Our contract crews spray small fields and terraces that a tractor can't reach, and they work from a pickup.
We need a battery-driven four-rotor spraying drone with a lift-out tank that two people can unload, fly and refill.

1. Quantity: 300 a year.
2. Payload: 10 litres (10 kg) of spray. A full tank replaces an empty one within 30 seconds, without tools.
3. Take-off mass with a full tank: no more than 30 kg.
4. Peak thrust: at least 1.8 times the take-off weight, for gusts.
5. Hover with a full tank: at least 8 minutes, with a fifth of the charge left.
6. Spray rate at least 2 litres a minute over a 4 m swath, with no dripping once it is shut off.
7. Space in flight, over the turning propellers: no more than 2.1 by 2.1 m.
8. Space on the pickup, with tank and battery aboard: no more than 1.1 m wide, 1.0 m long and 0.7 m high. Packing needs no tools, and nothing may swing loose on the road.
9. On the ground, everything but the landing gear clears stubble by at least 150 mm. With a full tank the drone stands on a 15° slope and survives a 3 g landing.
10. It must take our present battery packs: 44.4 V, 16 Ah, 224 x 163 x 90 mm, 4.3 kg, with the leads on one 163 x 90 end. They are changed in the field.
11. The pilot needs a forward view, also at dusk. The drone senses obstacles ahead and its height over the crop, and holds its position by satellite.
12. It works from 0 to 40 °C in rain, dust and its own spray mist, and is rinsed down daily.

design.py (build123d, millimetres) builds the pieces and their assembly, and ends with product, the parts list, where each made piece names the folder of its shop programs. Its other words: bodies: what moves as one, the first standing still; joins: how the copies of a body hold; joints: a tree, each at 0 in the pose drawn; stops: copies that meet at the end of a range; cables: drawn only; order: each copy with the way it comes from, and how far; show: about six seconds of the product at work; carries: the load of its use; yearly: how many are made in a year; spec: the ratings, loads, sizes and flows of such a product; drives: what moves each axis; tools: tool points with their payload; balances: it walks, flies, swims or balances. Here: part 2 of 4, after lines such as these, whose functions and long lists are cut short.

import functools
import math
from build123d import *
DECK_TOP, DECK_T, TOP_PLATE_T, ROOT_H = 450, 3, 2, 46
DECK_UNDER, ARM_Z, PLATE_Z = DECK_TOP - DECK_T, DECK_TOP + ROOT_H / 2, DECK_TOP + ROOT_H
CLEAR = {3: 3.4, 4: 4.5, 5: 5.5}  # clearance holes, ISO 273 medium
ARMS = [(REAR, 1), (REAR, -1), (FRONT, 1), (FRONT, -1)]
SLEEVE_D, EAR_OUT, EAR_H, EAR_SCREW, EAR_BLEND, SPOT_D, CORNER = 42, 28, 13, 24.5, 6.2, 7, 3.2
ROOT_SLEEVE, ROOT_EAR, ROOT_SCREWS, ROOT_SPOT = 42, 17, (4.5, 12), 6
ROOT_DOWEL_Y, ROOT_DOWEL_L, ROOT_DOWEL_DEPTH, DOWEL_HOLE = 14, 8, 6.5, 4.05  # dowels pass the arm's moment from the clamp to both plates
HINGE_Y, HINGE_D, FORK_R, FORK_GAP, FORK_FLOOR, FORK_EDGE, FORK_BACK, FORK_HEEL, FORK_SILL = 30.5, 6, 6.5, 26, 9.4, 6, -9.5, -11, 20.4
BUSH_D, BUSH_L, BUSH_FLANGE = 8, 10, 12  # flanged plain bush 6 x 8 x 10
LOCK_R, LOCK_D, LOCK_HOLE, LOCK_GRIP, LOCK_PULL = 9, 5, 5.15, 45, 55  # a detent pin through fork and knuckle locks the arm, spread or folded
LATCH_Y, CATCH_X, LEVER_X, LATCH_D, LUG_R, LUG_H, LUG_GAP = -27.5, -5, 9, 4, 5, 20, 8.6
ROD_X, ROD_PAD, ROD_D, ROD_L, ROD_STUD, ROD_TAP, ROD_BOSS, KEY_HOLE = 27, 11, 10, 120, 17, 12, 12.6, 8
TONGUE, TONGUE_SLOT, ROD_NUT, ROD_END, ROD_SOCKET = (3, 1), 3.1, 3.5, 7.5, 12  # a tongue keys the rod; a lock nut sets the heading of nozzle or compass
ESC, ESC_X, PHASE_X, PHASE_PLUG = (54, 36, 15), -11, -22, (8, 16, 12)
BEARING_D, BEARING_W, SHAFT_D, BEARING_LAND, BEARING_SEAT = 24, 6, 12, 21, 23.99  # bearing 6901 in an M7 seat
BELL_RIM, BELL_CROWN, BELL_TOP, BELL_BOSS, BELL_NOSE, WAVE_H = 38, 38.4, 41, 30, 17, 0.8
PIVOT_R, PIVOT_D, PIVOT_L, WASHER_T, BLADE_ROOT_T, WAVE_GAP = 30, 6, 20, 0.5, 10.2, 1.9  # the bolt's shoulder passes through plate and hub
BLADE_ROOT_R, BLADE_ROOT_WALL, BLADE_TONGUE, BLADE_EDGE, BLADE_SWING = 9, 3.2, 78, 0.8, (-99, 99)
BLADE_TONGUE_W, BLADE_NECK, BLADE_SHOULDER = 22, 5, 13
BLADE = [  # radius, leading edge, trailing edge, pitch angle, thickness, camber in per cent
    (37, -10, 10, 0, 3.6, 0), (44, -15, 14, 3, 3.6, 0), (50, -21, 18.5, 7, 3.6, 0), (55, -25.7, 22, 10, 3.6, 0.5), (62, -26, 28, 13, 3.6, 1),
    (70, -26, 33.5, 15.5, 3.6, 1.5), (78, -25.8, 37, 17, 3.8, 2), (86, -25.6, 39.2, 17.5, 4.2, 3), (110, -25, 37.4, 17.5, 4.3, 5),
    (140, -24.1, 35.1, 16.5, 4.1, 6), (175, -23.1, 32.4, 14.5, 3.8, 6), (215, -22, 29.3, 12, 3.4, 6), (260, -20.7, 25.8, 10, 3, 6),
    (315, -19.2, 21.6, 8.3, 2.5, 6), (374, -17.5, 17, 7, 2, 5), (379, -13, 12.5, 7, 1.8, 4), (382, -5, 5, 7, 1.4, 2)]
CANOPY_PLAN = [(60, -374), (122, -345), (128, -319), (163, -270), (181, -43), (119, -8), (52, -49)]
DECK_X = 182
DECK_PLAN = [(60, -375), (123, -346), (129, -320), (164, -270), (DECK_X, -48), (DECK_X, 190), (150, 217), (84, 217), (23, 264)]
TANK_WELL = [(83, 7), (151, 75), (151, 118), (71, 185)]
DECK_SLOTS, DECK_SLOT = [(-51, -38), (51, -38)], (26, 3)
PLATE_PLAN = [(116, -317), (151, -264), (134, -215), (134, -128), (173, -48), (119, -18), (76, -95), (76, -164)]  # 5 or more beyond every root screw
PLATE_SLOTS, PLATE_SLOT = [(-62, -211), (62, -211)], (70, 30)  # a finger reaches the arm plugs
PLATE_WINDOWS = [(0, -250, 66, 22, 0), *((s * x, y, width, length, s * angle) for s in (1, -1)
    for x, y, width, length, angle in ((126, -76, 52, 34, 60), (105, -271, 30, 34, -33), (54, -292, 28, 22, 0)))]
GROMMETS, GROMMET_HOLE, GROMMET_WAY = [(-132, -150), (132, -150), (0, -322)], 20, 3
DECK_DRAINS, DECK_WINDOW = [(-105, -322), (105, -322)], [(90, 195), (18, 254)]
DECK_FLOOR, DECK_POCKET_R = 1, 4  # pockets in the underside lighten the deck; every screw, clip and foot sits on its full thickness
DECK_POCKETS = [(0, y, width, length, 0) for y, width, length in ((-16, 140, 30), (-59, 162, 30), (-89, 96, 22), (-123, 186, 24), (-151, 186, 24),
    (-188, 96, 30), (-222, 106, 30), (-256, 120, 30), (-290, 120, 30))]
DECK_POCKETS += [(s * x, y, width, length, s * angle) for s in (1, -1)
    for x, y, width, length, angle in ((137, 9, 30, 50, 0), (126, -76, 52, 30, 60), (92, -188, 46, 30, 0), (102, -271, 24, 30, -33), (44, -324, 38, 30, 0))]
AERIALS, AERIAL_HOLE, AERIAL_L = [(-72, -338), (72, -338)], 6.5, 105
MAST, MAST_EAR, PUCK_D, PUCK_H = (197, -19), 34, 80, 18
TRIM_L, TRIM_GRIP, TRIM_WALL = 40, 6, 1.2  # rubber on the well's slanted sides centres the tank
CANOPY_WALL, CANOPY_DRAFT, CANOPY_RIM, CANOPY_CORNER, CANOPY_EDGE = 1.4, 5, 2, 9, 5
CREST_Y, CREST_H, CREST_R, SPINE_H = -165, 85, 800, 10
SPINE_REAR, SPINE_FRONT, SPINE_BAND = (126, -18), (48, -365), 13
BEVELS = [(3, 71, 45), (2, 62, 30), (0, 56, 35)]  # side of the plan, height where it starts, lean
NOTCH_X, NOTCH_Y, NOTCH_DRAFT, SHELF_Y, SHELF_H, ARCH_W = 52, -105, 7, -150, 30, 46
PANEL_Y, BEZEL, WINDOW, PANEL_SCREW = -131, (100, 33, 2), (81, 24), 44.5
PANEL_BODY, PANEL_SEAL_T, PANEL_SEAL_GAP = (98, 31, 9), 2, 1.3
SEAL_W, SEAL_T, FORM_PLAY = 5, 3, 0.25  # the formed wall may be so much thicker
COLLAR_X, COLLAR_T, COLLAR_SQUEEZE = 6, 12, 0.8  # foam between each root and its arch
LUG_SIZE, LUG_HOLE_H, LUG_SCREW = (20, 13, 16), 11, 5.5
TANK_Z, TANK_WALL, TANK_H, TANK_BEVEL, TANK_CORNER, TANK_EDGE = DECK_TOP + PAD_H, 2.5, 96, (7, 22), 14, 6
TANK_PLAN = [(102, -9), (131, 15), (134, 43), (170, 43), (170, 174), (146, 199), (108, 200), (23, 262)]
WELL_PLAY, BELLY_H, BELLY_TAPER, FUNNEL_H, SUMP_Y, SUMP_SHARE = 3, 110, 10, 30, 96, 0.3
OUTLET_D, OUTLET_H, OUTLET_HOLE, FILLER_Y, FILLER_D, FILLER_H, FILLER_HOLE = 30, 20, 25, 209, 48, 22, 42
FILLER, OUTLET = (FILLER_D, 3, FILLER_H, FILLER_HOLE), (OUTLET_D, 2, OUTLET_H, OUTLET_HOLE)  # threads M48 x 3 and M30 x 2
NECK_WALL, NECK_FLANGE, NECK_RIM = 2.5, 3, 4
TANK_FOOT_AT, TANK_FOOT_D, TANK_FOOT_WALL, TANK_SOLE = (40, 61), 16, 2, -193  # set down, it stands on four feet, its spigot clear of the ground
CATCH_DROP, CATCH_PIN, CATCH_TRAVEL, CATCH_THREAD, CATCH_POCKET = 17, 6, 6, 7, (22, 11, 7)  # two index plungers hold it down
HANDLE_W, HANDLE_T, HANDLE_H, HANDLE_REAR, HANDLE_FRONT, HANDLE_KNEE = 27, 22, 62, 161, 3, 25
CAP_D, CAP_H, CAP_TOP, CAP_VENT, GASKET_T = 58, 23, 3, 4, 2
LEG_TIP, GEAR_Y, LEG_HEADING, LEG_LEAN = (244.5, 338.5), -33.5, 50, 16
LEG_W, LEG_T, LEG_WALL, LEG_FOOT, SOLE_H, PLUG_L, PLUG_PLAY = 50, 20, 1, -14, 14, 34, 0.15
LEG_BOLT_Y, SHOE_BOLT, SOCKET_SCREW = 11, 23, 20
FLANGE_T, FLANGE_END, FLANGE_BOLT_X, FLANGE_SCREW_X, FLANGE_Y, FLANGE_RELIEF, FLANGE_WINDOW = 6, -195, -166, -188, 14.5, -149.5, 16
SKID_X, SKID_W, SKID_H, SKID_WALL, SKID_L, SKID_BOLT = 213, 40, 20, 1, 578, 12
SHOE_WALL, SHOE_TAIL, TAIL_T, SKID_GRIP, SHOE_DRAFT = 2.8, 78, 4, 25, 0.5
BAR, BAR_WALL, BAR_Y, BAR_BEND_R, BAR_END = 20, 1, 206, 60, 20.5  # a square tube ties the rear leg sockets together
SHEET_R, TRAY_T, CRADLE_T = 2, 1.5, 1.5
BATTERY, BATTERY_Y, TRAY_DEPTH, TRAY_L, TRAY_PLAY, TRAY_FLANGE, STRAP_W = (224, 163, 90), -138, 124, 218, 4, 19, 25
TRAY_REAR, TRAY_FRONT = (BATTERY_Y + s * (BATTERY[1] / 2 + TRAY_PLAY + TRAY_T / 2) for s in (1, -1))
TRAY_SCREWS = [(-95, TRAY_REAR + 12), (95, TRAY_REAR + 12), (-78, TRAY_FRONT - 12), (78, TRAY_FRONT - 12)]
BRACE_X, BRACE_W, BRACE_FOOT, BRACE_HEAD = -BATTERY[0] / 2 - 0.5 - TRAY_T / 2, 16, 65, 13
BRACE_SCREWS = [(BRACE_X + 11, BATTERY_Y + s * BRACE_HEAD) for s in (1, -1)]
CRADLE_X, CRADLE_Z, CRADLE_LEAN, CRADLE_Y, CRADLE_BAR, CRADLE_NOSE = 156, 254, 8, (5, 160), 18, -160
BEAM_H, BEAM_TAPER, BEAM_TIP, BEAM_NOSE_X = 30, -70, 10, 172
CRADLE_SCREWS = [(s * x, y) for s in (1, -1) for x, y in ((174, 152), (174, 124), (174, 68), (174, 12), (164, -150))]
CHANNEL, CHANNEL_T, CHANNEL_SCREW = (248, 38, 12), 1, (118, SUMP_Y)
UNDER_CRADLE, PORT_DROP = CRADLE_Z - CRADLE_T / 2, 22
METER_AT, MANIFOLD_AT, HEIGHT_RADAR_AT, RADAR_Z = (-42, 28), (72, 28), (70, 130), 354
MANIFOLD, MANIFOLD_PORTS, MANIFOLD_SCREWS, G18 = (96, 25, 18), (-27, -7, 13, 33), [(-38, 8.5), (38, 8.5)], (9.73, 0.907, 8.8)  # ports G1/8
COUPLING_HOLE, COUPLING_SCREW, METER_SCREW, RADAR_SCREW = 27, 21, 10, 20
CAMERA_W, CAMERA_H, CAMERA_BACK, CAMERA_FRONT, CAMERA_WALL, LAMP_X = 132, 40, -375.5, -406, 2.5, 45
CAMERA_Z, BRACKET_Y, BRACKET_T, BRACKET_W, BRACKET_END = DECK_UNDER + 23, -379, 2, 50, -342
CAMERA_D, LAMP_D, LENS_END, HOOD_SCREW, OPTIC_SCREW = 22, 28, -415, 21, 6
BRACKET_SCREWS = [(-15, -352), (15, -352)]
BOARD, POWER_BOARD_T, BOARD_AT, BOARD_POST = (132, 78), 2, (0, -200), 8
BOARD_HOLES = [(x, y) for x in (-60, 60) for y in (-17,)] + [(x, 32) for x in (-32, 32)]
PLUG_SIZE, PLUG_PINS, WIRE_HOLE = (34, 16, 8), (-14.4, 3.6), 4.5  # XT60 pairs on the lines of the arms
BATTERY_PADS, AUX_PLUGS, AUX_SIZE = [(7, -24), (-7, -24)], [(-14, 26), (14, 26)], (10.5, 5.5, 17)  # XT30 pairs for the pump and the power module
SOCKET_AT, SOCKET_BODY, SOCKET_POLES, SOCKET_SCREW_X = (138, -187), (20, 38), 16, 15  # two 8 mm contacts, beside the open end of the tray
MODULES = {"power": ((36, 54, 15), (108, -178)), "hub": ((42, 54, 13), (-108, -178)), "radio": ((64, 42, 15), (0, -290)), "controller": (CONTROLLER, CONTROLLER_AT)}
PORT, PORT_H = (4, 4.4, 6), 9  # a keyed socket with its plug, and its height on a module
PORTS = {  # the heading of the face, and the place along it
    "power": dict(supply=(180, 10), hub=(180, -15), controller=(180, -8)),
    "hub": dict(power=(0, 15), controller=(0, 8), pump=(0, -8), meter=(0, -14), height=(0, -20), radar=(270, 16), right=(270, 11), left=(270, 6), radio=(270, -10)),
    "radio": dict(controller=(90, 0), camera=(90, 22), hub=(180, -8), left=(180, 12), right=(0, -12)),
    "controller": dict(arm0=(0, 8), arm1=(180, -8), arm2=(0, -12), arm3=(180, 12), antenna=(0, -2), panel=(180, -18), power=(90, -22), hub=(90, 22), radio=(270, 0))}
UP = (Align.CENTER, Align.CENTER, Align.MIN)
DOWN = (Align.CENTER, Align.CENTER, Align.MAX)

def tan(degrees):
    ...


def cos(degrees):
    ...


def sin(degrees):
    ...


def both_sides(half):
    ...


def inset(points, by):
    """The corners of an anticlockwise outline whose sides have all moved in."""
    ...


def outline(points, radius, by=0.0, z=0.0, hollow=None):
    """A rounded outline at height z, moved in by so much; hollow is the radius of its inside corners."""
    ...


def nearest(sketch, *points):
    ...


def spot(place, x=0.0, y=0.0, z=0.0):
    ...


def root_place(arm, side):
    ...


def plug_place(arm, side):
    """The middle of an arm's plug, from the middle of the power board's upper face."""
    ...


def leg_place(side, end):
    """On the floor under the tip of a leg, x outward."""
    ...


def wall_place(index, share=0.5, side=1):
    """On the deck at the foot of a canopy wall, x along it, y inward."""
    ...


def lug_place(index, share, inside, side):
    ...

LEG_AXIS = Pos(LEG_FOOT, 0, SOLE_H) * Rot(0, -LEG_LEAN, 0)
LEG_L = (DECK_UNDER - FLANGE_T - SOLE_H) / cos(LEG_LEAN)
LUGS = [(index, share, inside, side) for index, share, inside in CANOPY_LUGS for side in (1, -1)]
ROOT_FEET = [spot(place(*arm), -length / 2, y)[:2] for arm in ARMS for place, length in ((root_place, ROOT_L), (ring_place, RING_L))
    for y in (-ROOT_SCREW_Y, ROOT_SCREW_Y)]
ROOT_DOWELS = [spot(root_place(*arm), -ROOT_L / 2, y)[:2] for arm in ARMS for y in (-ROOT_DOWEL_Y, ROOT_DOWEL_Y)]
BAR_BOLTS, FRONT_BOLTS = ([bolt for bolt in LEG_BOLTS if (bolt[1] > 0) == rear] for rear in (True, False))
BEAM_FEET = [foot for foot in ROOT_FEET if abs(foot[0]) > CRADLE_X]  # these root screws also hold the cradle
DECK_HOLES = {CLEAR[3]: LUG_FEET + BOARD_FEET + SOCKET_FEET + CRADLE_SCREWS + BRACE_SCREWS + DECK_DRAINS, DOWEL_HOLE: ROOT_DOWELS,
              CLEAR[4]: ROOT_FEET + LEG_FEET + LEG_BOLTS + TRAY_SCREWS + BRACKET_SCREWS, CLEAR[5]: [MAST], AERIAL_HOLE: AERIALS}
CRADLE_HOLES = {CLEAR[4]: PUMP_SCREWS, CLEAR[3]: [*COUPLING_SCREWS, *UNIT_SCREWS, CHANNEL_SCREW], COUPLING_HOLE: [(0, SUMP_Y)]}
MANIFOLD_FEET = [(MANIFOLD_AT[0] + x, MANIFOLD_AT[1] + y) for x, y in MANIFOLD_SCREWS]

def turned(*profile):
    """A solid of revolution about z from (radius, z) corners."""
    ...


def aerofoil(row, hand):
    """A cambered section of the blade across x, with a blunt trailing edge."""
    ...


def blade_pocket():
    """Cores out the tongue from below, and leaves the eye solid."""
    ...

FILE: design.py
def blade(hand):
    """About its pivot, along x; hand 1 turns clockwise, seen from above."""
    half, tip = BLADE_TONGUE_W / 2, BLADE_TONGUE - PIVOT_R
    with BuildPart() as part:
        loft([aerofoil(row, hand) for row in BLADE], ruled=True)
        with BuildSketch():
            Circle(BLADE_ROOT_R)  # the eye
            Polygon((0, -BLADE_ROOT_R), (BLADE_NECK, -BLADE_ROOT_R), (BLADE_SHOULDER, -half), (tip, -1.5), (tip, 1.5), (BLADE_SHOULDER, half),
                (BLADE_NECK, BLADE_ROOT_R), (0, BLADE_ROOT_R), align=None)
        extrude(amount=BLADE_ROOT_T / 2, both=True, taper=2)
        Cylinder((PIVOT_D + 0.2) / 2, BLADE_ROOT_T, mode=Mode.SUBTRACT)
        add(blade_pocket(), mode=Mode.SUBTRACT)
    return part.part


def make_cw_blade():
    return blade(1)


def make_ccw_blade():
    return blade(-1)


# Centre frame: deck and top plate take the arms' moments as tension and compression
def make_deck():
    with BuildPart() as part:
        with BuildSketch() as sketch:
            add(outline(both_sides(DECK_PLAN), CANOPY_CORNER))
            for s in (1, -1):  # an ear on each side; the right one carries the antenna mast
                with Locations((s * (MAST[0] + DECK_X - 12) / 2, MAST[1])):
                    SlotCenterToCenter(MAST[0] - DECK_X + 12, MAST_EAR)
                fillet(nearest(sketch, (s * DECK_X, MAST[1] - MAST_EAR / 2), (s * DECK_X, MAST[1] + MAST_EAR / 2)), 4)
            add(outline(both_sides(TANK_WELL), TANK_CORNER + WELL_PLAY), mode=Mode.SUBTRACT)
            with Locations(*DECK_SLOTS):
                SlotOverall(*DECK_SLOT, mode=Mode.SUBTRACT)
            with Locations(SOCKET_AT):
                RectangleRounded(SOCKET_BODY[0] + 0.6, SOCKET_BODY[1] + 0.6, CORNER, mode=Mode.SUBTRACT)
            add(outline(both_sides(DECK_WINDOW), 8), mode=Mode.SUBTRACT)
            with Locations(MAST):  # for the mast's tongue
                SlotOverall(ROD_D + 2, TONGUE_SLOT, mode=Mode.SUBTRACT)
            for diameter, places in (*DECK_HOLES.items(), (GROMMET_HOLE, GROMMETS)):
                with Locations(*places):
                    Circle(diameter / 2, mode=Mode.SUBTRACT)
        extrude(amount=DECK_T)
        with BuildSketch():
            for x, y, width, length, angle in DECK_POCKETS:
                with Locations((x, y)):
                    RectangleRounded(width, length, DECK_POCKET_R, rotation=angle)
        extrude(amount=DECK_T - DECK_FLOOR, mode=Mode.SUBTRACT)
    return part.part


def make_top_plate():
    with BuildPart() as part:
        with BuildSketch():
            add(outline(both_sides(PLATE_PLAN), 6, hollow=20))  # the rear arms' load turns round the notch's corners
            with Locations(*PLATE_SLOTS):
                SlotOverall(*PLATE_SLOT, rotation=90, mode=Mode.SUBTRACT)
            for x, y, width, length, angle in PLATE_WINDOWS:
                with Locations((x, y)):
                    RectangleRounded(width, length, 8, rotation=angle, mode=Mode.SUBTRACT)
            with Locations(*ROOT_FEET):
                Circle(CLEAR[4] / 2, mode=Mode.SUBTRACT)
            with Locations(*ROOT_DOWELS):
                Circle(DOWEL_HOLE / 2, mode=Mode.SUBTRACT)
        extrude(amount=TOP_PLATE_T)
    return part.part


# Canopy
def canopy_foot(by):
    """The outline of the walls on the deck, with the notch."""
    return outline(both_sides([*CANOPY_PLAN, (NOTCH_X, NOTCH_Y)]), CANOPY_EDGE + 1, by, hollow=4)


def canopy_core():
    """Walls, two wings, the raised spine between them and the recess of the panel, all smaller by the radius of the edges."""
    edge, foot, top = CANOPY_EDGE, -10, CREST_H + SPINE_H + 1
    with BuildPart() as spine:
        for y in range(-400, 21, 20):
            half = SPINE_FRONT[0] + (y - SPINE_FRONT[1]) * (SPINE_REAR[0] - SPINE_FRONT[0]) / (SPINE_REAR[1] - SPINE_FRONT[1]) - edge / 3
            with BuildSketch(Plane.XZ.offset(-y)):
                wing = CREST_H - edge - CREST_R + math.sqrt(CREST_R ** 2 - (y - CREST_Y) ** 2)
                Polygon(*both_sides([(200, foot - 1), (200, wing), (half, wing), (half - SPINE_BAND, wing + SPINE_H)]), align=None)
        loft()
    with BuildPart() as recess:
        with BuildSketch(Plane.YZ):
            lean, shelf = tan(NOTCH_DRAFT), SHELF_H - edge
            Polygon((0, foot), (0, top), (SHELF_Y - edge - (top - shelf) * lean, top), (SHELF_Y - edge, shelf), (NOTCH_Y - edge - shelf * lean, shelf),
                (NOTCH_Y - edge - foot * lean, foot), align=None)
        extrude(amount=2 * NOTCH_X, both=True)
        with BuildSketch(Plane.XZ):
            Polygon(*both_sides([(NOTCH_X + edge + z * lean, z) for z in (foot, top)]), align=None)
        extrude(amount=-2 * SHELF_Y, mode=Mode.INTERSECT)
    with BuildPart() as part:
        for z in (foot, top):
            with BuildSketch(Plane.XY.offset(z)):
                Polygon(*inset(both_sides(CANOPY_PLAN), edge + z * tan(CANOPY_DRAFT)), align=None)
        loft(ruled=True)
        add(spine.part, mode=Mode.INTERSECT)
        for index, start, lean in BEVELS:
            for side in (1, -1):
                with Locations(wall_place(index, side=side) * Pos(0, start * tan(CANOPY_DRAFT), start) * Rot(-lean, 0, 0) * Pos(0, edge, 0)):
                    Box(400, 60, 120, align=(Align.CENTER, Align.MAX, Align.CENTER), mode=Mode.SUBTRACT)
        add(recess.part, mode=Mode.SUBTRACT)
    return part.part


def canopy_body(wall=0.0):
    """With a wall, the room inside."""
    with BuildPart() as part:
        add(canopy_core())
        offset(amount=CANOPY_EDGE - wall, kind=Kind.ARC)
    return part.part


def make_canopy():
    with BuildPart() as part:
        add(canopy_body())
        corners = [[(0, SHELF_Y, SHELF_H)], *([(s * NOTCH_X, SHELF_Y, 2 * SHELF_H)] for s in (1, -1)),
                   *([(s * (NOTCH_X + z * tan(NOTCH_DRAFT)), y, z) for y, z in ((PANEL_Y, SHELF_H), (NOTCH_Y - CANOPY_EDGE, SHELF_H - 1.5), (NOTCH_Y, 0))]
                   for s in (1, -1))]
        for path in [Wire([part.edges().sort_by_distance(point)[0] for point in points])
                for points in corners]:  # the sheet bridges the inside corners of the recess
            with BuildSketch(Plane(path @ 0, z_dir=path % 0)):
                RegularPolygon(0.8, 4, rotation=2)
            sweep(path=path)
        add(canopy_body(CANOPY_WALL), mode=Mode.SUBTRACT)
        split(bisect_by=Plane.XY.offset(CANOPY_RIM))
        for arm in ARMS:  # arches over the roots
            with BuildSketch(Plane(Pos(0, 0, -DECK_TOP) * root_place(*arm) * Pos(-4, 0, 0) * Rot(0, 90, 0))):
                SlotCenterPoint((ROOT_H, 0), (0, 0), ARCH_W)
            extrude(amount=ROOT_SLEEVE - 6, mode=Mode.SUBTRACT)
        with BuildSketch(Plane.XY.offset(SHELF_H - 2 * CANOPY_WALL)):
            with Locations((0, PANEL_Y)):
                RectangleRounded(*WINDOW, CORNER + 0.5)
            with Locations((-PANEL_SCREW, PANEL_Y), (PANEL_SCREW, PANEL_Y)):
                Circle(CLEAR[3] / 2)
        extrude(amount=3 * CANOPY_WALL, mode=Mode.SUBTRACT)
        with Locations(*[Pos(0, 0, -DECK_TOP) * lug_axis(*lug) for lug in LUGS]):
            Cylinder(CLEAR[4] / 2, 2 * LUG_SIZE[1], mode=Mode.SUBTRACT)
    return part.part


def lug_axis(*lug):
    """The middle of a lug's screw hole; z points out of the canopy."""
    return lug_place(*lug) * Pos(0, LUG_HOLE_H * tan(CANOPY_DRAFT), LUG_HOLE_H) * Rot(90 - CANOPY_DRAFT, 0, 0)


def lug_section():
    """(y, z): both flanks lean as the canopy's wall does, and the foot clears the seal."""
    half, high = LUG_SIZE[1] / 2, LUG_SIZE[2]
    right = [(half - 2.5, 0), (half + 5 * tan(CANOPY_DRAFT), 5), (half + high * tan(CANOPY_DRAFT), high)]
    return [*right, (-half + high * tan(CANOPY_DRAFT), high), (-half + 5 * tan(CANOPY_DRAFT), 5), (2.5 - half, 0)]


def make_canopy_lug():
    with BuildPart() as part:
        with BuildSketch(Plane.YZ):
            Polygon(*lug_section(), align=None)
        extrude(amount=LUG_SIZE[0] / 2, both=True)
        with Locations(Pos(0, LUG_HOLE_H * tan(CANOPY_DRAFT), LUG_HOLE_H) * Rot(90 - CANOPY_DRAFT, 0, 0)):
            Cylinder(2, 2 * LUG_SIZE[1], mode=Mode.SUBTRACT)
        with Locations((-LUG_SCREW, 0), (LUG_SCREW, 0)):
            Cylinder(1.5, 8, align=UP, mode=Mode.SUBTRACT)
            Cylinder(2.5 / 2, 10, align=UP, mode=Mode.SUBTRACT)
    return part.part


def make_body_seal():
    with BuildPart() as part:
        with BuildSketch():
            add(canopy_foot(-1))
            add(canopy_foot(SEAL_W - 1), mode=Mode.SUBTRACT)
        extrude(amount=SEAL_T)
    return part.part


def make_root_seal():
    """A horseshoe over the root's sleeve, y up; its feet stand on the body seal."""
    half, foot = ARCH_W / 2 + COLLAR_SQUEEZE, ROOT_H / 2 - SEAL_T
    with BuildPart() as part:
        with BuildSketch():
            Circle(half)
            Rectangle(2 * half, foot, align=(Align.CENTER, Align.MAX))
            Circle(SLEEVE_D / 2, mode=Mode.SUBTRACT)
            Rectangle(SLEEVE_D / 2 + 3, foot, align=(Align.CENTER, Align.MAX), mode=Mode.SUBTRACT)
            with Locations((0, -foot)):
                Rectangle(2 * half, foot, align=(Align.CENTER, Align.MAX), mode=Mode.SUBTRACT)
        extrude(amount=COLLAR_T)
    return part.part


def make_panel_seal():
    with BuildPart() as part:
        with BuildSketch():
            RectangleRounded(*PANEL_BODY[:2], 2)
            RectangleRounded(WINDOW[0] - 0.8, WINDOW[1] - 0.8, CORNER + 0.5, mode=Mode.SUBTRACT)
            with Locations((-PANEL_SCREW, 0), (PANEL_SCREW, 0)):
                Circle(CLEAR[3] / 2, mode=Mode.SUBTRACT)
        extrude(amount=PANEL_SEAL_T)
    return part.part


def make_bezel():
    with BuildPart() as part:
        with BuildSketch():
            RectangleRounded(*BEZEL[:2], 8)
            RectangleRounded(*WINDOW, 1, mode=Mode.SUBTRACT)
            with Locations((-PANEL_SCREW, 0), (PANEL_SCREW, 0)):
                Circle(CLEAR[3] / 2, mode=Mode.SUBTRACT)
        extrude(amount=BEZEL[2])
    return part.part


# Tank
def handle_path(by):
    """(y, z) of the handle's outer edge, moved in by so much."""
    root = TANK_H - 16
    return inset([(HANDLE_FRONT - 4, root), (HANDLE_REAR + 2, root), (HANDLE_REAR - 2, TANK_H + HANDLE_H), (HANDLE_KNEE, TANK_H + HANDLE_H)], by)


BELLY_X = TANK_WELL[1][0] - WELL_PLAY
CATCH_Z = DECK_UNDER - CATCH_DROP + 2  # of the plungers' tips


def tank_body(wall=0.0):
    """With a wall, the room inside."""
    with BuildPart() as head:
        knee = TANK_H - TANK_BEVEL[1]
        slope = TANK_BEVEL[0] / TANK_BEVEL[1]
        loft([outline(both_sides(TANK_PLAN), TANK_CORNER, wall + by, z, hollow=8) for z,
            by in ((wall, 0), (knee - wall * slope / 2, 0), (TANK_H - wall, TANK_BEVEL[0] - wall * slope * 0.85))], ruled=True)
        fillet([*head.edges().group_by(Axis.Z)[0], *head.edges().group_by(Axis.Z)[-1]], TANK_EDGE - wall)
    with BuildPart() as belly:
        well = inset(both_sides(TANK_WELL), WELL_PLAY)
        floor = [(x * SUMP_SHARE, SUMP_Y + (y - SUMP_Y) * SUMP_SHARE) for x, y in well]
        loft([outline(floor, 6, wall * 0.2, wall - BELLY_H - FUNNEL_H), outline(well, TANK_CORNER + BELLY_TAPER / 2, wall + BELLY_TAPER, wall * 0.75 - BELLY_H),
            outline(well, TANK_CORNER + BELLY_TAPER / 2, wall - 0.9, 10)], ruled=True)
        fillet(belly.edges().filter_by_position(Axis.Z, -BELLY_H - 1, 3 - BELLY_H), 8 - wall)
    with BuildPart() as handle:
        with BuildSketch(Plane.YZ) as side:
            Polygon(*handle_path(wall), align=None)
            fillet(side.vertices().group_by(Axis.Y)[-1], 16 - wall)
        extrude(amount=HANDLE_W / 2 - wall, both=True)
        with BuildSketch(Plane.YZ) as eye:
            Polygon(*inset(handle_path(0), HANDLE_T - wall)[2:], *[(y, TANK_H - 8) for y, _ in inset(handle_path(0), HANDLE_T - wall)[:2]], align=None)
            fillet(eye.vertices(), 6 + wall)
        extrude(amount=HANDLE_W, both=True, mode=Mode.SUBTRACT)
        fillet([e for f in handle.faces().filter_by(Axis.X) for e in f.edges() if e.center().Z > TANK_H - 12], 5 - wall)
    with BuildPart() as part:
        add([head.part, belly.part])
        add(handle.part)
        fillet(part.edges(Select.NEW), 2 + wall)
        for s in (1, -1):  # a pocket in each flank for a plunger
            with BuildPart(mode=Mode.SUBTRACT) as pocket:
                with BuildSketch(Plane.YZ.offset(s * (BELLY_X - CATCH_POCKET[2] - 2 - wall))):
                    with Locations((SUMP_Y, CATCH_Z - TANK_Z + 1)):
                        SlotOverall(CATCH_POCKET[0] + 2 * wall, CATCH_POCKET[1] + 2 * wall)
                extrude(amount=s * 2 * CATCH_POCKET[2], taper=-2)
                fillet(pocket.faces().sort_by(Axis.X)[::s][0].edges(), 1.5 + wall)
    return part.part


FUNNEL_RUN = (SUMP_Y - TANK_WELL[0][1] - WELL_PLAY) * (1 - SUMP_SHARE) - BELLY_TAPER
FUNNEL_SLOPE = math.degrees(math.atan2(FUNNEL_H, FUNNEL_RUN))
TANK_FOOT_L = -BELLY_H - (SUMP_Y - TANK_WELL[0][1] - WELL_PLAY - BELLY_TAPER - TANK_FOOT_AT[1]) * tan(FUNNEL_SLOPE) - TANK_SOLE


def make_tank_foot():
    """A tube whose top is cut to the funnel's slope and welded to it; +y is away from the outlet."""
    with BuildPart() as part:
        add(ring(TANK_FOOT_D - 2 * TANK_FOOT_WALL, TANK_FOOT_D, TANK_FOOT_L + TANK_FOOT_D))
        split(bisect_by=Plane((0, 0, TANK_FOOT_L), z_dir=(0, -sin(FUNNEL_SLOPE), cos(FUNNEL_SLOPE))), keep=Keep.BOTTOM)
    return part.part


def make_tank():
    with BuildPart() as part:
        add(tank_body())
        add(tank_body(TANK_WALL), mode=Mode.SUBTRACT)
        with Locations((0, FILLER_Y, TANK_H)):
            Cylinder(FILLER_HOLE / 2, 4 * TANK_WALL, mode=Mode.SUBTRACT)
        with Locations((0, SUMP_Y, -BELLY_H - FUNNEL_H)):
            Cylinder(OUTLET_HOLE / 2, 4 * TANK_WALL, mode=Mode.SUBTRACT)
    return part.part


def neck(major, pitch, height, hole):
    """A threaded neck that is spun into a hole of the tank until its flange welds; the flange's face is z = 0."""
    crest, root, pilot, bore_r, relief = major / 2, major / 2 - 0.7 * pitch, hole / 2 - 0.1, hole / 2 - NECK_WALL, NECK_FLANGE + 1.5 * pitch
    return turned((bore_r, -TANK_WALL), (pilot - 0.5, -TANK_WALL), (pilot, 0.5 - TANK_WALL), (pilot, 0), (crest + NECK_RIM, 0), (crest + NECK_RIM, NECK_FLANGE),
        (root, NECK_FLANGE), (root, relief), (crest, relief),
                  (crest, height - 1), (crest - 1, height), (bore_r, height))


def make_filler_neck():
    return neck(*FILLER)


def make_outlet_neck():
    return neck(*OUTLET)


def make_cap():
    """The mouth is z = 0. A relief behind the thread holds the gasket."""
    radius, thread, roof = CAP_D / 2, FILLER_D / 2, CAP_H - CAP_TOP
    return turned((thread, 0), (radius - 0.5, 0), (radius, 0.5), (radius, CAP_H - 1), (radius - 1, CAP_H), (CAP_VENT / 2, CAP_H), (CAP_VENT / 2, roof),
        (thread + 0.5, roof), (thread + 0.5, roof - 5), (thread, roof - 5))


def make_cap_gasket():
    return turned((FILLER_HOLE / 2 - 3, 0), (FILLER_D / 2 + 0.3, 0), (FILLER_D / 2 + 0.3, GASKET_T), (FILLER_HOLE / 2 - 3, GASKET_T))


# Landing gear
def make_leg():
    """Along z; both ends are cut level for the leaning leg."""
    with BuildPart() as part:
        with BuildSketch(Plane.XY.offset(-LEG_T)):
            RectangleRounded(LEG_T, LEG_W, 2)
            RectangleRounded(LEG_T - 2 * LEG_WALL, LEG_W - 2 * LEG_WALL, 2 - LEG_WALL, mode=Mode.SUBTRACT)
        extrude(amount=LEG_L + 2 * LEG_T)
        split(bisect_by=Plane((0, 0, 0), z_dir=(sin(LEG_LEAN), 0, cos(LEG_LEAN))))
        split(bisect_by=Plane((0, 0, LEG_L), z_dir=(sin(LEG_LEAN), 0, cos(LEG_LEAN))), keep=Keep.BOTTOM)
        for y in (-LEG_BOLT_Y, LEG_BOLT_Y):
            with Locations(Pos(0, y, SHOE_BOLT) * Rot(0, 90, 0)):
                Cylinder(CLEAR[4] / 2, 2 * LEG_T, mode=Mode.SUBTRACT)
            with Locations(Pos(0, y, LEG_L - SOCKET_SCREW) * Rot(0, -90, 0)):
                Cylinder(CLEAR[4] / 2, LEG_T, align=UP, mode=Mode.SUBTRACT)
    return part.part


PLUG_T, PLUG_W = LEG_T - 2 * (LEG_WALL + PLUG_PLAY), LEG_W - 2 * (LEG_WALL + 1)


def socket_section():
    """(x, z) of the extrusion and of its void: a flange under the deck, and a tongue that leans into the leg."""
    on_leg = lambda x, down: spot(LEG_AXIS, x, 0, LEG_L - down)[::2]
    under, half = DECK_UNDER - FLANGE_T, PLUG_T / 2
    middle, nose = on_leg(0, 0)[0], LEG_T / 2 / cos(LEG_LEAN)
    outer = [(FLANGE_END, DECK_UNDER), (FLANGE_END, under), (middle - half / cos(LEG_LEAN), under), on_leg(-half, PLUG_L - 2), on_leg(1 - half, PLUG_L),
        on_leg(half - 1, PLUG_L), on_leg(half, PLUG_L - 2),
             (middle + half / cos(LEG_LEAN), under), (middle + nose, under), (middle + nose, DECK_UNDER)]
    thin, rib = (2 - half, 6 - half), (SOCKET_SCREW - 5, SOCKET_SCREW + 5)  # the wall is thick only where the screws enter
    return outer, [on_leg(thin[0] + 0.5, 0), on_leg(thin[0] + 0.5, rib[0] - 3), on_leg(thin[1], rib[0]), on_leg(thin[1], rib[1]), on_leg(thin[0], rib[1] + 2),
        on_leg(thin[0], PLUG_L - 2), on_leg(half - 2, PLUG_L - 2), on_leg(half - 2, 2)]


def make_leg_socket():
    outer, void = socket_section()
    with BuildPart() as part:
        with BuildSketch(Plane.XZ):
            Polygon(*outer, align=None)
            Polygon(*void, align=None, mode=Mode.SUBTRACT)
        extrude(amount=PLUG_W / 2, both=True)
        for x, diameter in ((FLANGE_SCREW_X, 4), (FLANGE_BOLT_X, CLEAR[4])):
            with Locations((x, -FLANGE_Y, DECK_UNDER), (x, FLANGE_Y, DECK_UNDER)):
                Cylinder(diameter / 2, FLANGE_T, align=DOWN, mode=Mode.SUBTRACT)
        with Locations(((FLANGE_SCREW_X + FLANGE_BOLT_X) / 2, 0, DECK_UNDER)):
            Cylinder(FLANGE_WINDOW / 2, FLANGE_T, align=DOWN, mode=Mode.SUBTRACT)
        with Locations((FLANGE_RELIEF, -FLANGE_Y, DECK_UNDER), (FLANGE_RELIEF, FLANGE_Y, DECK_UNDER)):  # room for a root screw's head
            Cylinder(4.5, 2.6, align=DOWN, mode=Mode.SUBTRACT)
        with Locations(*[LEG_AXIS * Pos(1, y, LEG_L - SOCKET_SCREW) * Rot(0, -90, 0) for y in (-LEG_BOLT_Y, LEG_BOLT_Y)]):
            Cylinder(2, LEG_T, align=UP, mode=Mode.SUBTRACT)
    return part.part


def bar_path():
    """The corners of the cross bar's middle line, from left to right."""
    x, y, _ = spot(leg_place(1, 1), FLANGE_BOLT_X)
    half = [(x - (BAR_Y - y) * tan(LEG_HEADING), BAR_Y), spot(leg_place(1, 1), FLANGE_BOLT_X, -BAR_END)[:2]]
    return [*((-x, y) for x, y in reversed(half)), *half]


def make_cross_bar():
    """Bolted under the flanges of both rear sockets, it keeps the legs from splaying."""
    with BuildPart() as part:
        with BuildLine() as path:
            FilletPolyline(*bar_path(), radius=BAR_BEND_R)
        with BuildSketch(Plane(path.line @ 0, x_dir=(0, 0, 1), z_dir=path.line % 0)):
            RectangleRounded(BAR, BAR, 2)
            RectangleRounded(BAR - 2 * BAR_WALL, BAR - 2 * BAR_WALL, 2 - BAR_WALL, mode=Mode.SUBTRACT)
        sweep()
        with Locations(*BAR_BOLTS):
            Cylinder(CLEAR[4] / 2, BAR, mode=Mode.SUBTRACT)
    return part.part


def make_skid():
    with BuildPart() as part:
        with BuildSketch(Plane.XZ):
            RectangleRounded(SKID_W, SKID_H, 3)
            RectangleRounded(SKID_W - 2 * SKID_WALL, SKID_H - 2 * SKID_WALL, 3 - SKID_WALL, mode=Mode.SUBTRACT)
        extrude(amount=SKID_L / 2, both=True)
        with Locations((0, SKID_L / 2 - SKID_BOLT), (0, SKID_BOLT - SKID_L / 2)):
            Cylinder(CLEAR[4] / 2, SKID_H, mode=Mode.SUBTRACT)
    return part.part


SKID_FEET = [(x, s * y) for x, y, _ in [spot(leg_place(1, 1).inverse(), SKID_X, GEAR_Y + SKID_L / 2 - SKID_BOLT)] for s in (1, -1)]  # a hole for either hand


def shoe_pockets():
    """Cored from both sides, down to a web in the middle; the bolts pass between two ribs."""
    plug, inside = Pos(LEG_FOOT, SOLE_H) * Rot(0, 0, LEG_LEAN), PLUG_T - 2 * SHOE_WALL
    pockets = [(Pos(LEG_FOOT, SOLE_H / 2), -2 * LEG_FOOT - 2 * SHOE_WALL, SOLE_H - 2 * SHOE_WALL), (plug * Pos(0, SHOE_BOLT - 18), inside, 21),
        (plug * Pos(0, SHOE_BOLT), inside, 10)]
    with BuildPart() as part:
        for side in (1, -1):
            for place, width, height in pockets:
                with BuildSketch(Plane.XY.offset(side * SHOE_WALL / 2)):
                    with Locations(place):
                        RectangleRounded(width, height, 1.5)
                extrude(amount=side * LEG_W / 2, taper=-SHOE_DRAFT)
    return part.part


def make_shoe(drilled=True):
    """A sole under the leg, a plug in it and a tail for the skid; y is up."""
    on_leg = lambda x, up: spot(LEG_AXIS, x, 0, up)[::2]
    half, top = PLUG_T / 2, SHOE_BOLT + 8
    with BuildPart() as part:
        with BuildSketch() as sole:
            Polygon((0, 0), (0, SOLE_H), (-SHOE_TAIL, SOLE_H), (-SHOE_TAIL, SOLE_H - TAIL_T), (2 * LEG_FOOT, SOLE_H - TAIL_T), (2 * LEG_FOOT, 0), align=None)
            fillet(nearest(sole, (0, 0), (2 * LEG_FOOT, 0), (2 * LEG_FOOT, SOLE_H - TAIL_T)), 2)
        extrude(amount=LEG_W / 2 + 0.5, both=True, taper=SHOE_DRAFT)
        with BuildSketch():
            Polygon(on_leg(half, -5), on_leg(half, top - 2), on_leg(half - 1, top), on_leg(1 - half, top), on_leg(-half, top - 2), on_leg(-half, 0), align=None)
        extrude(amount=PLUG_W / 2, both=True, taper=SHOE_DRAFT)
        add(shoe_pockets(), mode=Mode.SUBTRACT)
        if drilled:
            with Locations(*[Rot(-90, 0, 0) * LEG_AXIS * Pos(0, y, SHOE_BOLT) * Rot(0, 90, 0) for y in (-LEG_BOLT_Y, LEG_BOLT_Y)],
                    *[Pos(x, SOLE_H, y) * Rot(90, 0, 0) for x, y in SKID_FEET]):
                Cylinder(CLEAR[4] / 2, LEG_T, mode=Mode.SUBTRACT)
    return part.part


def skid_cap_body(wall):
    """From the mouth at z = SKID_GRIP; without a wall, the room for the skid."""
    play = 0.1 + SKID_GRIP * tan(SHOE_DRAFT)
    with BuildPart() as part:
        with BuildSketch(Plane.XY.offset(SKID_GRIP)):
            RectangleRounded(SKID_W + 2 * (play + wall), SKID_H + 2 * (play + wall), 3 + wall)
        extrude(amount=-SKID_GRIP - wall, taper=SHOE_DRAFT)
    return part.part


def make_skid_cap(drilled=True):
    with BuildPart() as part:
        add(skid_cap_body(SHOE_WALL))
        add(skid_cap_body(0), mode=Mode.SUBTRACT)
        if drilled:
            with Locations(Pos(0, 0, SKID_BOLT) * Rot(90, 0, 0)):
                Cylinder(CLEAR[4] / 2, 2 * SKID_H, mode=Mode.SUBTRACT)
    return part.part


# Bent sheet
def bent(plane, corners, thickness, start, end):
    """Sheet along a line of corners in a plane, from start to end along its normal."""
    with BuildPart() as part:
        with BuildSketch(plane.offset(start)):
            with BuildLine():
                FilletPolyline(*corners, radius=SHEET_R + thickness / 2)
                offset(amount=thickness / 2, side=Side.BOTH, kind=Kind.ARC)
            make_face()
            for tip, before in ((corners[0], corners[1]), (corners[-1], corners[-2])):
                with Locations(Pos(tip) * Rot(0, 0, math.degrees(math.atan2(tip[1] - before[1], tip[0] - before[0])))):
                    Rectangle(thickness, 2 * thickness, align=(Align.MIN, Align.CENTER), mode=Mode.SUBTRACT)
        extrude(amount=end - start, dir=plane.z_dir)
    return part.part


TRAY_Z = DECK_UNDER - TRAY_DEPTH
TRAY_SECTION = [(TRAY_FRONT - TRAY_FLANGE, DECK_UNDER - TRAY_T / 2), (TRAY_FRONT, DECK_UNDER - TRAY_T / 2), (TRAY_FRONT, TRAY_Z - TRAY_T / 2),
                (TRAY_REAR, TRAY_Z - TRAY_T / 2), (TRAY_REAR, DECK_UNDER - TRAY_T / 2), (TRAY_REAR + TRAY_FLANGE, DECK_UNDER - TRAY_T / 2)]
TRAY_POST, TRAY_SILL = 20, 22

BRACE_SECTION = [(0, TRAY_Z - TRAY_T / 2), (BRACE_X, TRAY_Z - TRAY_T / 2), (BRACE_X, DECK_UNDER - TRAY_T / 2), (BRACE_SCREWS[0][0] + 6, DECK_UNDER - TRAY_T / 2)]


def tray_brace():
    """An inverted V, bent up from the floor: the battery's end stop, which also keeps the tray from swaying fore and aft."""
    low, high, half = TRAY_Z + 6, DECK_UNDER - 8, BRACE_W / 2
    with BuildPart() as part:
        add(bent(Plane.XZ, BRACE_SECTION, TRAY_T, -BATTERY_Y - BRACE_FOOT - half, -BATTERY_Y + BRACE_FOOT + half))
        with BuildSketch(Plane.YZ):
            with Locations((BATTERY_Y, 0)):
                Polygon(*both_sides([(BRACE_FOOT + half, TRAY_Z - TRAY_T), (BRACE_FOOT + half, low), (BRACE_HEAD + half, high), (BRACE_HEAD + half, DECK_UNDER)]), align=None)
                Polygon(*both_sides([(BRACE_FOOT - half, TRAY_Z - TRAY_T), (BRACE_FOOT - half, low), (BRACE_HEAD - half + 2, high - 4)]), align=None, mode=Mode.SUBTRACT)
        extrude(amount=-TRAY_L, mode=Mode.INTERSECT)
    return part.part


def make_battery_tray():
    """Open toward +x; each wall is two posts on a sill, and the front one has a plate for the radar."""
    with BuildPart() as part:
        add(bent(Plane.YZ, TRAY_SECTION, TRAY_T, -TRAY_L / 2, TRAY_L / 2))
        for wall, post, sill in ((TRAY_REAR, TRAY_SCREWS[1][0], TRAY_Z + TRAY_SILL), (TRAY_FRONT, TRAY_SCREWS[3][0], RADAR_Z + 8)):
            with BuildSketch(Plane.XZ.offset(-wall)):
                with Locations((0, sill)):
                    RectangleRounded(2 * post - TRAY_POST, 2 * TRAY_DEPTH, 8, align=(Align.CENTER, Align.MIN))
                with Locations(*[(s * (post + TRAY_POST / 2 + 20), TRAY_Z + TRAY_SILL) for s in (-1, 1)]):
                    RectangleRounded(40, 2 * TRAY_DEPTH, 8, align=(Align.CENTER, Align.MIN))
            extrude(amount=TRAY_FLANGE + 1, both=True, mode=Mode.SUBTRACT)
        add(tray_brace())
        with BuildSketch(Plane.XY.offset(TRAY_Z)):
            with Locations((0, BATTERY_Y)):
                with GridLocations(98, 86, 2, 2):
                    RectangleRounded(86, 62, 8)
        extrude(amount=-TRAY_T, mode=Mode.SUBTRACT)
        with Locations(*[(x, y, DECK_UNDER) for x, y in BRACE_SCREWS]):
            Cylinder(CLEAR[3] / 2, TRAY_T, align=DOWN, mode=Mode.SUBTRACT)
        with Locations(*[(x, y, DECK_UNDER) for x, y in TRAY_SCREWS]):
            Cylinder(CLEAR[4] / 2, TRAY_T, align=DOWN, mode=Mode.SUBTRACT)
        with Locations(*[Pos(x, TRAY_FRONT, RADAR_Z) * Rot(90, 0, 0) for x in (-RADAR_SCREW, RADAR_SCREW)]):
            Cylinder(CLEAR[3] / 2, TRAY_T, mode=Mode.SUBTRACT)
    return part.part


CRADLE_FOOT = CRADLE_X - (DECK_UNDER - CRADLE_T / 2 - CRADLE_Z) * tan(CRADLE_LEAN)
CRADLE_SECTION = both_sides([(DECK_X, DECK_UNDER - CRADLE_T / 2), (CRADLE_X, DECK_UNDER - CRADLE_T / 2), (CRADLE_FOOT, CRADLE_Z)])


CATCHES = [Pos(0, SUMP_Y, 0) * Rot(0, 0, turn) * Pos(CRADLE_X - (CATCH_DROP - CRADLE_T / 2) * tan(CRADLE_LEAN), 0, DECK_UNDER - CATCH_DROP) * Rot(0, 90 + CRADLE_LEAN, 0)
    * Pos(0, 0, CRADLE_T / 2) for turn in (0, 180)]  # on the outside of each band, z outward


def make_pump_cradle():
    """Its flanges and the bands under them are two beams, which carry the tank forward to the roots of the rear arms."""
    front, rear = CRADLE_Y
    side = (DECK_UNDER - CRADLE_Z) / cos(CRADLE_LEAN)
    with BuildPart() as part:
        add(bent(Plane.XZ, CRADLE_SECTION, CRADLE_T, -rear, -CRADLE_NOSE))
        for s in (1, -1):
            with BuildSketch(Plane((s * CRADLE_FOOT, 0, CRADLE_Z), (0, s, 0), (s * cos(CRADLE_LEAN), 0, -sin(CRADLE_LEAN)))):
                with Locations((s * (front + rear) / 2, CRADLE_BAR)):
                    RectangleRounded(rear - front - 2 * CRADLE_BAR, side - BEAM_H - CRADLE_BAR, 40, align=(Align.CENTER, Align.MIN))
                with Locations((s * front, side - BEAM_H)):
                    RectangleRounded(2 * side, side, 8, align=(Align.MAX if s > 0 else Align.MIN, Align.MAX))
                taper = [(BEAM_TAPER, side - BEAM_H), (CRADLE_NOSE, side - BEAM_TIP), (CRADLE_NOSE, side - BEAM_H)]
                Polygon(*[(s * y, up) for y, up in taper][::s], align=None)
            extrude(amount=2 * CRADLE_T, both=True, mode=Mode.SUBTRACT)
            with BuildSketch(Plane.XY.offset(DECK_UNDER)):  # the flange keeps within the deck's edge
                Polygon(*[(s * x, y) for x, y in (DECK_PLAN[4], (BEAM_NOSE_X, CRADLE_NOSE), (DECK_X, CRADLE_NOSE))][::s], align=None)
            extrude(amount=CRADLE_T, dir=(0, 0, -1), mode=Mode.SUBTRACT)
        with Locations((0, front, CRADLE_Z)):
            Box(2 * CRADLE_X, front - CRADLE_NOSE, 20, align=(Align.CENTER, Align.MAX, Align.CENTER), mode=Mode.SUBTRACT)
        with BuildSketch(Plane.XY.offset(CRADLE_Z)):
            for diameter, places in (*CRADLE_HOLES.items(), (CLEAR[3], MANIFOLD_FEET)):
                with Locations(*places):
                    Circle(diameter / 2)
            for x, y, width, length in ((0, 61, 228, 30), (68, 98, 76, 36), (-4, 133, 84, 34), (-88, 116, 44, 68), (-88, 27, 50, 20), (70, 137, 24, 24), (0, 27, 40, 20)):
                with Locations((x, y)):
                    RectangleRounded(width, length, 8)
        extrude(amount=CRADLE_T, both=True, mode=Mode.SUBTRACT)
        with Locations(*[(x, y, DECK_UNDER) for x, y in CRADLE_SCREWS]):
            Cylinder(CLEAR[3] / 2, CRADLE_T, align=DOWN, mode=Mode.SUBTRACT)
        with Locations(*[(x, y, DECK_UNDER) for x, y in BEAM_FEET]):
            Cylinder(CLEAR[4] / 2, CRADLE_T, align=DOWN, mode=Mode.SUBTRACT)
        with Locations(*CATCHES):
            Cylinder(10.2 / 2, CRADLE_T, align=DOWN, mode=Mode.SUBTRACT)
    return part.part


CRADLE_TOP = UNDER_CRADLE + CRADLE_T
CHANNEL_SECTION = [(SUMP_Y + s * (CHANNEL[1] - CHANNEL_T) / 2, CRADLE_TOP + z) for s, z in ((-1, CHANNEL[2]), (-1, CHANNEL_T / 2), (1, CHANNEL_T / 2), (1, CHANNEL[2]))]


def make_floor_channel():
    """Spans the cradle's floor and takes the thrust of the tank's valve on the coupling."""
    with BuildPart() as part:
        add(bent(Plane.YZ, CHANNEL_SECTION, CHANNEL_T, -CHANNEL[0] / 2, CHANNEL[0] / 2))
        for diameter, places in CRADLE_HOLES.items():
            with Locations(*[(x, y, CRADLE_TOP) for x, y in places if y == SUMP_Y]):
                Cylinder(diameter / 2, CHANNEL_T, align=UP, mode=Mode.SUBTRACT)
    return part.part


NOSE_SECTION = [(BRACKET_END, DECK_UNDER - BRACKET_T / 2), (BRACKET_Y, DECK_UNDER - BRACKET_T / 2), (BRACKET_Y, CAMERA_Z + CAMERA_H / 2)]
CAMERA_SCREWS, HOOD_SCREWS = [(-OPTIC_SCREW, 0), (OPTIC_SCREW, 0)], [(-HOOD_SCREW, 11), (HOOD_SCREW, 11)]
LAMP_SCREWS = [(lamp + x, y) for lamp in (-LAMP_X, LAMP_X) for x, y in CAMERA_SCREWS]
NOSE_FACE = BRACKET_Y - BRACKET_T / 2


def make_nose_bracket():
    with BuildPart() as part:
        add(bent(Plane.YZ, NOSE_SECTION, BRACKET_T, -CAMERA_W / 2, CAMERA_W / 2))
        with BuildSketch(Plane.XZ.offset(-BRACKET_END)) as face:
            with Locations((0, CAMERA_Z)):
                SlotOverall(CAMERA_W - 2 * CAMERA_WALL - 4, CAMERA_H - 2 * CAMERA_WALL - 4)
                Rectangle(BRACKET_W, CAMERA_H + 20, align=(Align.CENTER, Align.MAX))
        extrude(amount=BRACKET_END - CAMERA_FRONT, mode=Mode.INTERSECT)
        with Locations(*[Pos(x, BRACKET_Y, CAMERA_Z + z) * Rot(90, 0, 0) for x, z in CAMERA_SCREWS + LAMP_SCREWS + HOOD_SCREWS]):
            Cylinder(CLEAR[3] / 2, BRACKET_T, mode=Mode.SUBTRACT)
        with Locations(*[(x, y, DECK_UNDER) for x, y in BRACKET_SCREWS]):
            Cylinder(CLEAR[4] / 2, BRACKET_T, align=DOWN, mode=Mode.SUBTRACT)
    return part.part


CAMERA_DEPTH = CAMERA_BACK - CAMERA_FRONT


def camera_body(wall=0.0):
    """Along z from its face, y up: two lamp barrels and the camera between them; with a wall, the room inside."""
    with BuildPart() as part:
        for width, height, corner in ((2 * LAMP_X, CAMERA_H - 3, 3), (2 * HOOD_SCREW + 14, CAMERA_H + 2, 4)):
            with BuildSketch(Plane.XY.offset(CAMERA_DEPTH)):
                RectangleRounded(width - 2 * wall, height - 2 * wall, corner + 1 - wall)
            extrude(amount=wall - CAMERA_DEPTH, taper=1)
        with Locations((-LAMP_X, 0, wall), (LAMP_X, 0, wall)):
            barrel = CAMERA_W / 2 - LAMP_X - wall
            Cone(barrel - (CAMERA_DEPTH - wall) * tan(1), barrel, CAMERA_DEPTH - wall, align=UP)
    return part.part


def make_camera_housing():
    seat = NOSE_FACE - CAMERA_FRONT
    with BuildPart() as part:
        add(camera_body())
        add(camera_body(CAMERA_WALL), mode=Mode.SUBTRACT)
        with Locations(*[(x, y, CAMERA_WALL) for x, y in HOOD_SCREWS]):
            Cone(3.4, 3.1, seat - CAMERA_WALL, align=UP)
            Cone(0.9, 2.3 / 2, seat - CAMERA_WALL, align=UP, mode=Mode.SUBTRACT)
        Cylinder(CAMERA_D / 2 + 0.3, CAMERA_WALL, align=UP, mode=Mode.SUBTRACT)
        with Locations((-LAMP_X, 0), (LAMP_X, 0)):
            Cylinder(LAMP_D / 2 + 0.3, CAMERA_WALL, align=UP, mode=Mode.SUBTRACT)
        with BuildSketch(Plane.XZ.offset(CAMERA_H / 2 - 5)):  # the bracket and the leads leave underneath
            with Locations((0, CAMERA_DEPTH)):
                Trapezoid(BRACKET_W + 3, 15, 88, rotation=180, align=(Align.CENTER, Align.MIN))
        extrude(amount=10, mode=Mode.SUBTRACT)
    return part.part


def make_manifold():
    """One inlet at -x and four outlets toward the nose."""
    (length, width, height), (thread, _, core) = MANIFOLD, G18
    with BuildPart() as part:
        Box(length, width, height)
        with Locations(Pos(-length / 2, 0, 0) * Rot(0, 90, 0)):
            add(turned((0, 0), (core / 2, 0), (core / 2, length - 10), (0, length - 10 + core / 2 * tan(31))), mode=Mode.SUBTRACT)
            Cylinder(thread / 2, 9, align=UP, mode=Mode.SUBTRACT)
        with Locations(*[Pos(x, -width / 2, 0) * Rot(-90, 0, 0) for x in MANIFOLD_PORTS]):
            Cylinder(core / 2, width / 2, align=UP, mode=Mode.SUBTRACT)
            Cylinder(thread / 2, 8, align=UP, mode=Mode.SUBTRACT)
        with Locations(*MANIFOLD_SCREWS):
            Cylinder(CLEAR[3] / 2, height, mode=Mode.SUBTRACT)
    return part.part


def make_power_board():
    with BuildPart() as part:
        with BuildSketch():
            RectangleRounded(*BOARD, 4)
            with Locations(*BOARD_HOLES):
                Circle(3.2 / 2, mode=Mode.SUBTRACT)
            with Locations(*BATTERY_PADS):
                Circle(WIRE_HOLE / 2, mode=Mode.SUBTRACT)
            with Locations(*[spot(plug_place(*arm), PLUG_PINS[0], s * PLUG_PINS[1])[:2] for arm in ARMS for s in (1, -1)]):
                Circle(2.7 / 2, mode=Mode.SUBTRACT)
            with Locations(*[(x + s * 2.5, y) for x, y in AUX_PLUGS for s in (1, -1)]):
                Circle(1.8 / 2, mode=Mode.SUBTRACT)
        extrude(amount=POWER_BOARD_T)
    return part.part


# Standard parts
def screw(thread, length, head, height, key, button=False):
    tip = 0.12 * thread
    crown = [(head / 2, 0.15 * height), (0.45 * head, 0.4 * height), (0.21 * head + key * 0.16, height)] if button else [(head / 2, 0.9 * height),
        (0.45 * head, height)]
    with BuildPart() as part:
        add(turned((0, -length), (thread / 2 - tip, -length), (thread / 2, tip - length), (thread / 2, 0), (head / 2, 0), *crown, (0, height)))
        with BuildSketch(Plane.XY.offset(height)):
            RegularPolygon(key / 2, 6, major_radius=False)
        extrude(amount=-0.55 * height, mode=Mode.SUBTRACT)
    return part.part


@functools.cache
def cap_screw(thread, length):  # ISO 4762
    return screw(thread, length, *{3: (5.5, 3, 2.5), 4: (7, 4, 3)}[thread])


@functools.cache
def button_screw(thread, length):  # ISO 7380
    return screw(thread, length, *{2.9: (5.6, 2.2, 1.8), 3: (5.7, 1.65, 2), 4: (7.6, 2.2, 2.5), 5: (9.5, 2.75, 3)}[thread], button=True)


@functools.cache
def lock_nut(thread):  # ISO 10511
    flats, hexagon, height = {3: (5.5, 2.4, 4), 4: (7, 3.2, 5), 5: (8, 4.7, 6.2)}[thread]
    with BuildPart() as part:
        with BuildSketch():
            RegularPolygon(flats / 2, 6, major_radius=False)
        extrude(amount=hexagon)
        Cylinder(0.47 * flats, height, align=UP)
        Cylinder(thread / 2, height, align=UP, mode=Mode.SUBTRACT)
    return part.part


@functools.cache
def thin_nut(thread, flats, height):
    with BuildPart() as part:
        Cylinder(0.59 * flats, height, align=UP)
        chamfer(part.edges().filter_by(GeomType.CIRCLE), min(0.08 * flats, 0.3 * height))
        with BuildSketch():
            RegularPolygon(flats / 2, 6, major_radius=False, rotation=30)
        extrude(amount=height, mode=Mode.INTERSECT)
        Cylinder(thread / 2, height, align=UP, mode=Mode.SUBTRACT)
    return part.part


@functools.cache
def ring(inside, outside, height):
    return turned((inside / 2, 0), (outside / 2, 0), (outside / 2, height), (inside / 2, height))


@functools.cache
def open_ring(inside, outside, height, gap):
    with BuildPart() as part:
        add(ring(inside, outside, height))
        Box(gap, outside, 2 * height, align=(Align.CENTER, Align.MAX, Align.CENTER), mode=Mode.SUBTRACT)
    return part.part


def make_bush():
    return turned((HINGE_D / 2 + 0.01, 1), (BUSH_FLANGE / 2, 1), (BUSH_FLANGE / 2, 0), (BUSH_D / 2, 0), (BUSH_D / 2, 1.5 - BUSH_L),
        (BUSH_D / 2 - 0.3, 1 - BUSH_L), (HINGE_D / 2 + 0.01, 1 - BUSH_L))


def make_dowel(length=LUG_H):  # ISO 8734 in the latches, ISO 2338 in the roots
    radius = LATCH_D / 2
    return turned((0, 0), (radius - 0.4, 0), (radius, 0.4), (radius, length - 0.4), (radius - 0.4, length), (0, length))


def make_lock_pin():
    """Its shoulder seats at z = 0."""
    radius, tip = LOCK_D / 2, -LOCK_GRIP - 6
    with BuildPart() as part:
        add(turned((0, tip), (radius - 0.75, tip), (radius, tip + 0.75), (radius, 0), (4, 0), (4, 2), (radius, 2), (radius, 9.2), (radius - 0.8, 10), (0, 10)))
        with Locations(Pos(0, 0, 17.5) * Rot(90, 0, 0)):
            Torus(10.25, 0.75)
    return part.part


CATCH_HEX = 5


def make_catch_body():
    """Its hexagon seats at z = 0."""
    with BuildPart() as part:
        add(turned((0, -CATCH_THREAD), (4.4, -CATCH_THREAD), (5, 0.6 - CATCH_THREAD), (5, 0), (0, 0)))
        with BuildSketch():
            RegularPolygon(6, 6, major_radius=False, rotation=30)
        extrude(amount=CATCH_HEX)
        Cylinder(CATCH_PIN / 2 + 0.03, 4 * CATCH_THREAD, mode=Mode.SUBTRACT)
    return part.part


def make_catch_pin():
    radius, tip, knob = CATCH_PIN / 2, -CATCH_THREAD - CATCH_TRAVEL, CATCH_HEX + 0.3
    return turned((0, tip), (radius - 0.5, tip), (radius, tip + 0.5), (radius, knob), (7, knob), (7, knob + 7), (10.5, knob + 10), (10.5, knob + 13),
        (8, knob + 15), (0, knob + 15))


def make_well_trim():
    """Along x on the deck's edge, whose top corner is the origin; the well lies toward +y."""
    with BuildPart() as part:
        with BuildSketch(Plane.YZ) as section:
            with Locations((-TRIM_GRIP, -DECK_T / 2)):
                Rectangle(TRIM_GRIP + WELL_PLAY, DECK_T + 2 * TRIM_WALL, align=(Align.MIN, Align.CENTER))
                fillet(section.vertices().group_by(Axis.X)[-1], 2)
                Rectangle(TRIM_GRIP, DECK_T, align=(Align.MIN, Align.CENTER), mode=Mode.SUBTRACT)
        extrude(amount=TRIM_L / 2, both=True)
    return part.part


def make_vent_valve():
    """Its lip lies on the cap at z = 0."""
    stem, under = CAP_VENT / 2, -CAP_TOP
    return turned((1, 0.8), (stem, 0.8), (stem + 0.6, 0), (stem, 0), (stem, under), (4, under), (4, under - 1.2), (2.2, under - 1.2), (1.5, -10), (1, -10))


def make_shoulder_screw():
    with BuildPart() as part:
        add(turned((0, -9.5), (2, -9.5), (2.5, -9), (2.5, -2.4), (1.93, -2.4), (1.93, 0), (PIVOT_D / 2, 0), (PIVOT_D / 2, PIVOT_L), (5, PIVOT_L),
            (5, PIVOT_L + 4.1), (4.6, PIVOT_L + 4.5), (0, PIVOT_L + 4.5)))
        with BuildSketch(Plane.XY.offset(PIVOT_L + 4.5)):
            RegularPolygon(1.5, 6, major_radius=False)
        extrude(amount=-2.4, mode=Mode.SUBTRACT)
    return part.part


def make_bearing_outer():
    outside = BEARING_D / 2
    return turned((10.1, 0), (outside, 0), (outside, BEARING_W), (10.1, BEARING_W), (10.1, BEARING_W - 0.3), (7.97, BEARING_W - 0.3), (7.97, 0.3), (10.1, 0.3))


def make_preload_washer():
    wave, turns = (WAVE_H - 0.2) / 2, range(0, 360, 10)
    rims = [Edge.make_spline([(radius * cos(a), radius * sin(a), wave + wave * cos(3 * a)) for a in turns], periodic=True) for radius in (6.1, 9)]
    with BuildPart() as part:
        extrude(Face.make_surface_from_curves(*rims), amount=0.2, dir=(0, 0, 1))
    return part.part


def make_standoff():
    return thin_nut(3, 5.5, BOARD_POST)


def make_grommet():
    seat, under = GROMMET_HOLE / 2, -DECK_T
    with BuildPart() as part:
        add(turned((0, 2), (seat + 2, 2), (seat + 2.5, 1.5), (seat + 2.5, 0), (seat, 0), (seat, under), (seat + 0.8, under), (seat - 1, under - 3), (0, under - 3)))
        with GridLocations(2 * GROMMET_WAY, 2 * GROMMET_WAY, 2, 2):
            Cylinder(3.5 / 2, 4 * DECK_T, mode=Mode.SUBTRACT)
    return part.part


AERIAL_THREAD, AERIAL_STUD = 6.35, 11  # RP-SMA, 1/4-36


def make_aerial_socket():
    """Its hexagon lies on the deck at z = 0."""
    with BuildPart() as part:
        add(turned((0, -AERIAL_STUD), (2.8, -AERIAL_STUD), (AERIAL_THREAD / 2, 0.4 - AERIAL_STUD), (AERIAL_THREAD / 2, 0), (2, 0), (2, 9), (0, 9)))
        with BuildSketch():
            RegularPolygon(4, 6, major_radius=False)
        extrude(amount=2)
    return part.part


def make_aerial():
    with BuildPart() as part:
        Cone(5, 3.5, AERIAL_L, align=UP)
        fillet(part.edges().sort_by(Axis.Z)[-1], 3)
        Cylinder(AERIAL_THREAD / 2, 6, align=UP, mode=Mode.SUBTRACT)
    return part.part


FITTING_H = 21


def make_fitting():
    with BuildPart() as part:
        add(turned((3, -6), (G18[0] / 2 - 0.5, -6), (G18[0] / 2, -5.5), (G18[0] / 2, 0), (6.9, 0), (6.9, 18.5), (4.95, 18.5), (4.95, 19.6), (6, 19.6),
            (6, FITTING_H), (4.1, FITTING_H), (4.1, 2.5), (3, 2.5)))
        with BuildSketch():
            RegularPolygon(7, 6, major_radius=False)
            Circle(6, mode=Mode.SUBTRACT)
        extrude(amount=5)
    return part.part


# Bought units
def block(size, radius=3.0, tapped=(), thread=3, depth=7):
    """A housing on z = 0, with tapped holes in that face."""
    with BuildPart() as part:
        with BuildSketch():
            RectangleRounded(*size[:2], radius)
        extrude(amount=size[2])
        chamfer(part.faces().sort_by(Axis.Z)[-1].edges(), min(1, radius / 2))
        if tapped:
            with Locations(*tapped):
                Cylinder(thread / 2, depth, align=UP, mode=Mode.SUBTRACT)
    return part.part


def pair(gap):
    return [(-gap, 0), (gap, 0)]


def make_speed_controller():
    with BuildPart() as part:
        add(block(ESC, 6))
        with Locations((PHASE_X - ESC_X, 0, ESC[2])):  # the motor's keyed three-pole plug in its socket
            Box(*PHASE_PLUG, align=UP)
    return part.part


def port_place(module, lead):
    """On the module's face, from the middle of its underside; x points out."""
    size, (heading, along) = MODULES[module][0], PORTS[module][lead]
    return Rot(0, 0, heading) * Pos(size[heading // 90 % 2] / 2, along, PORT_H)
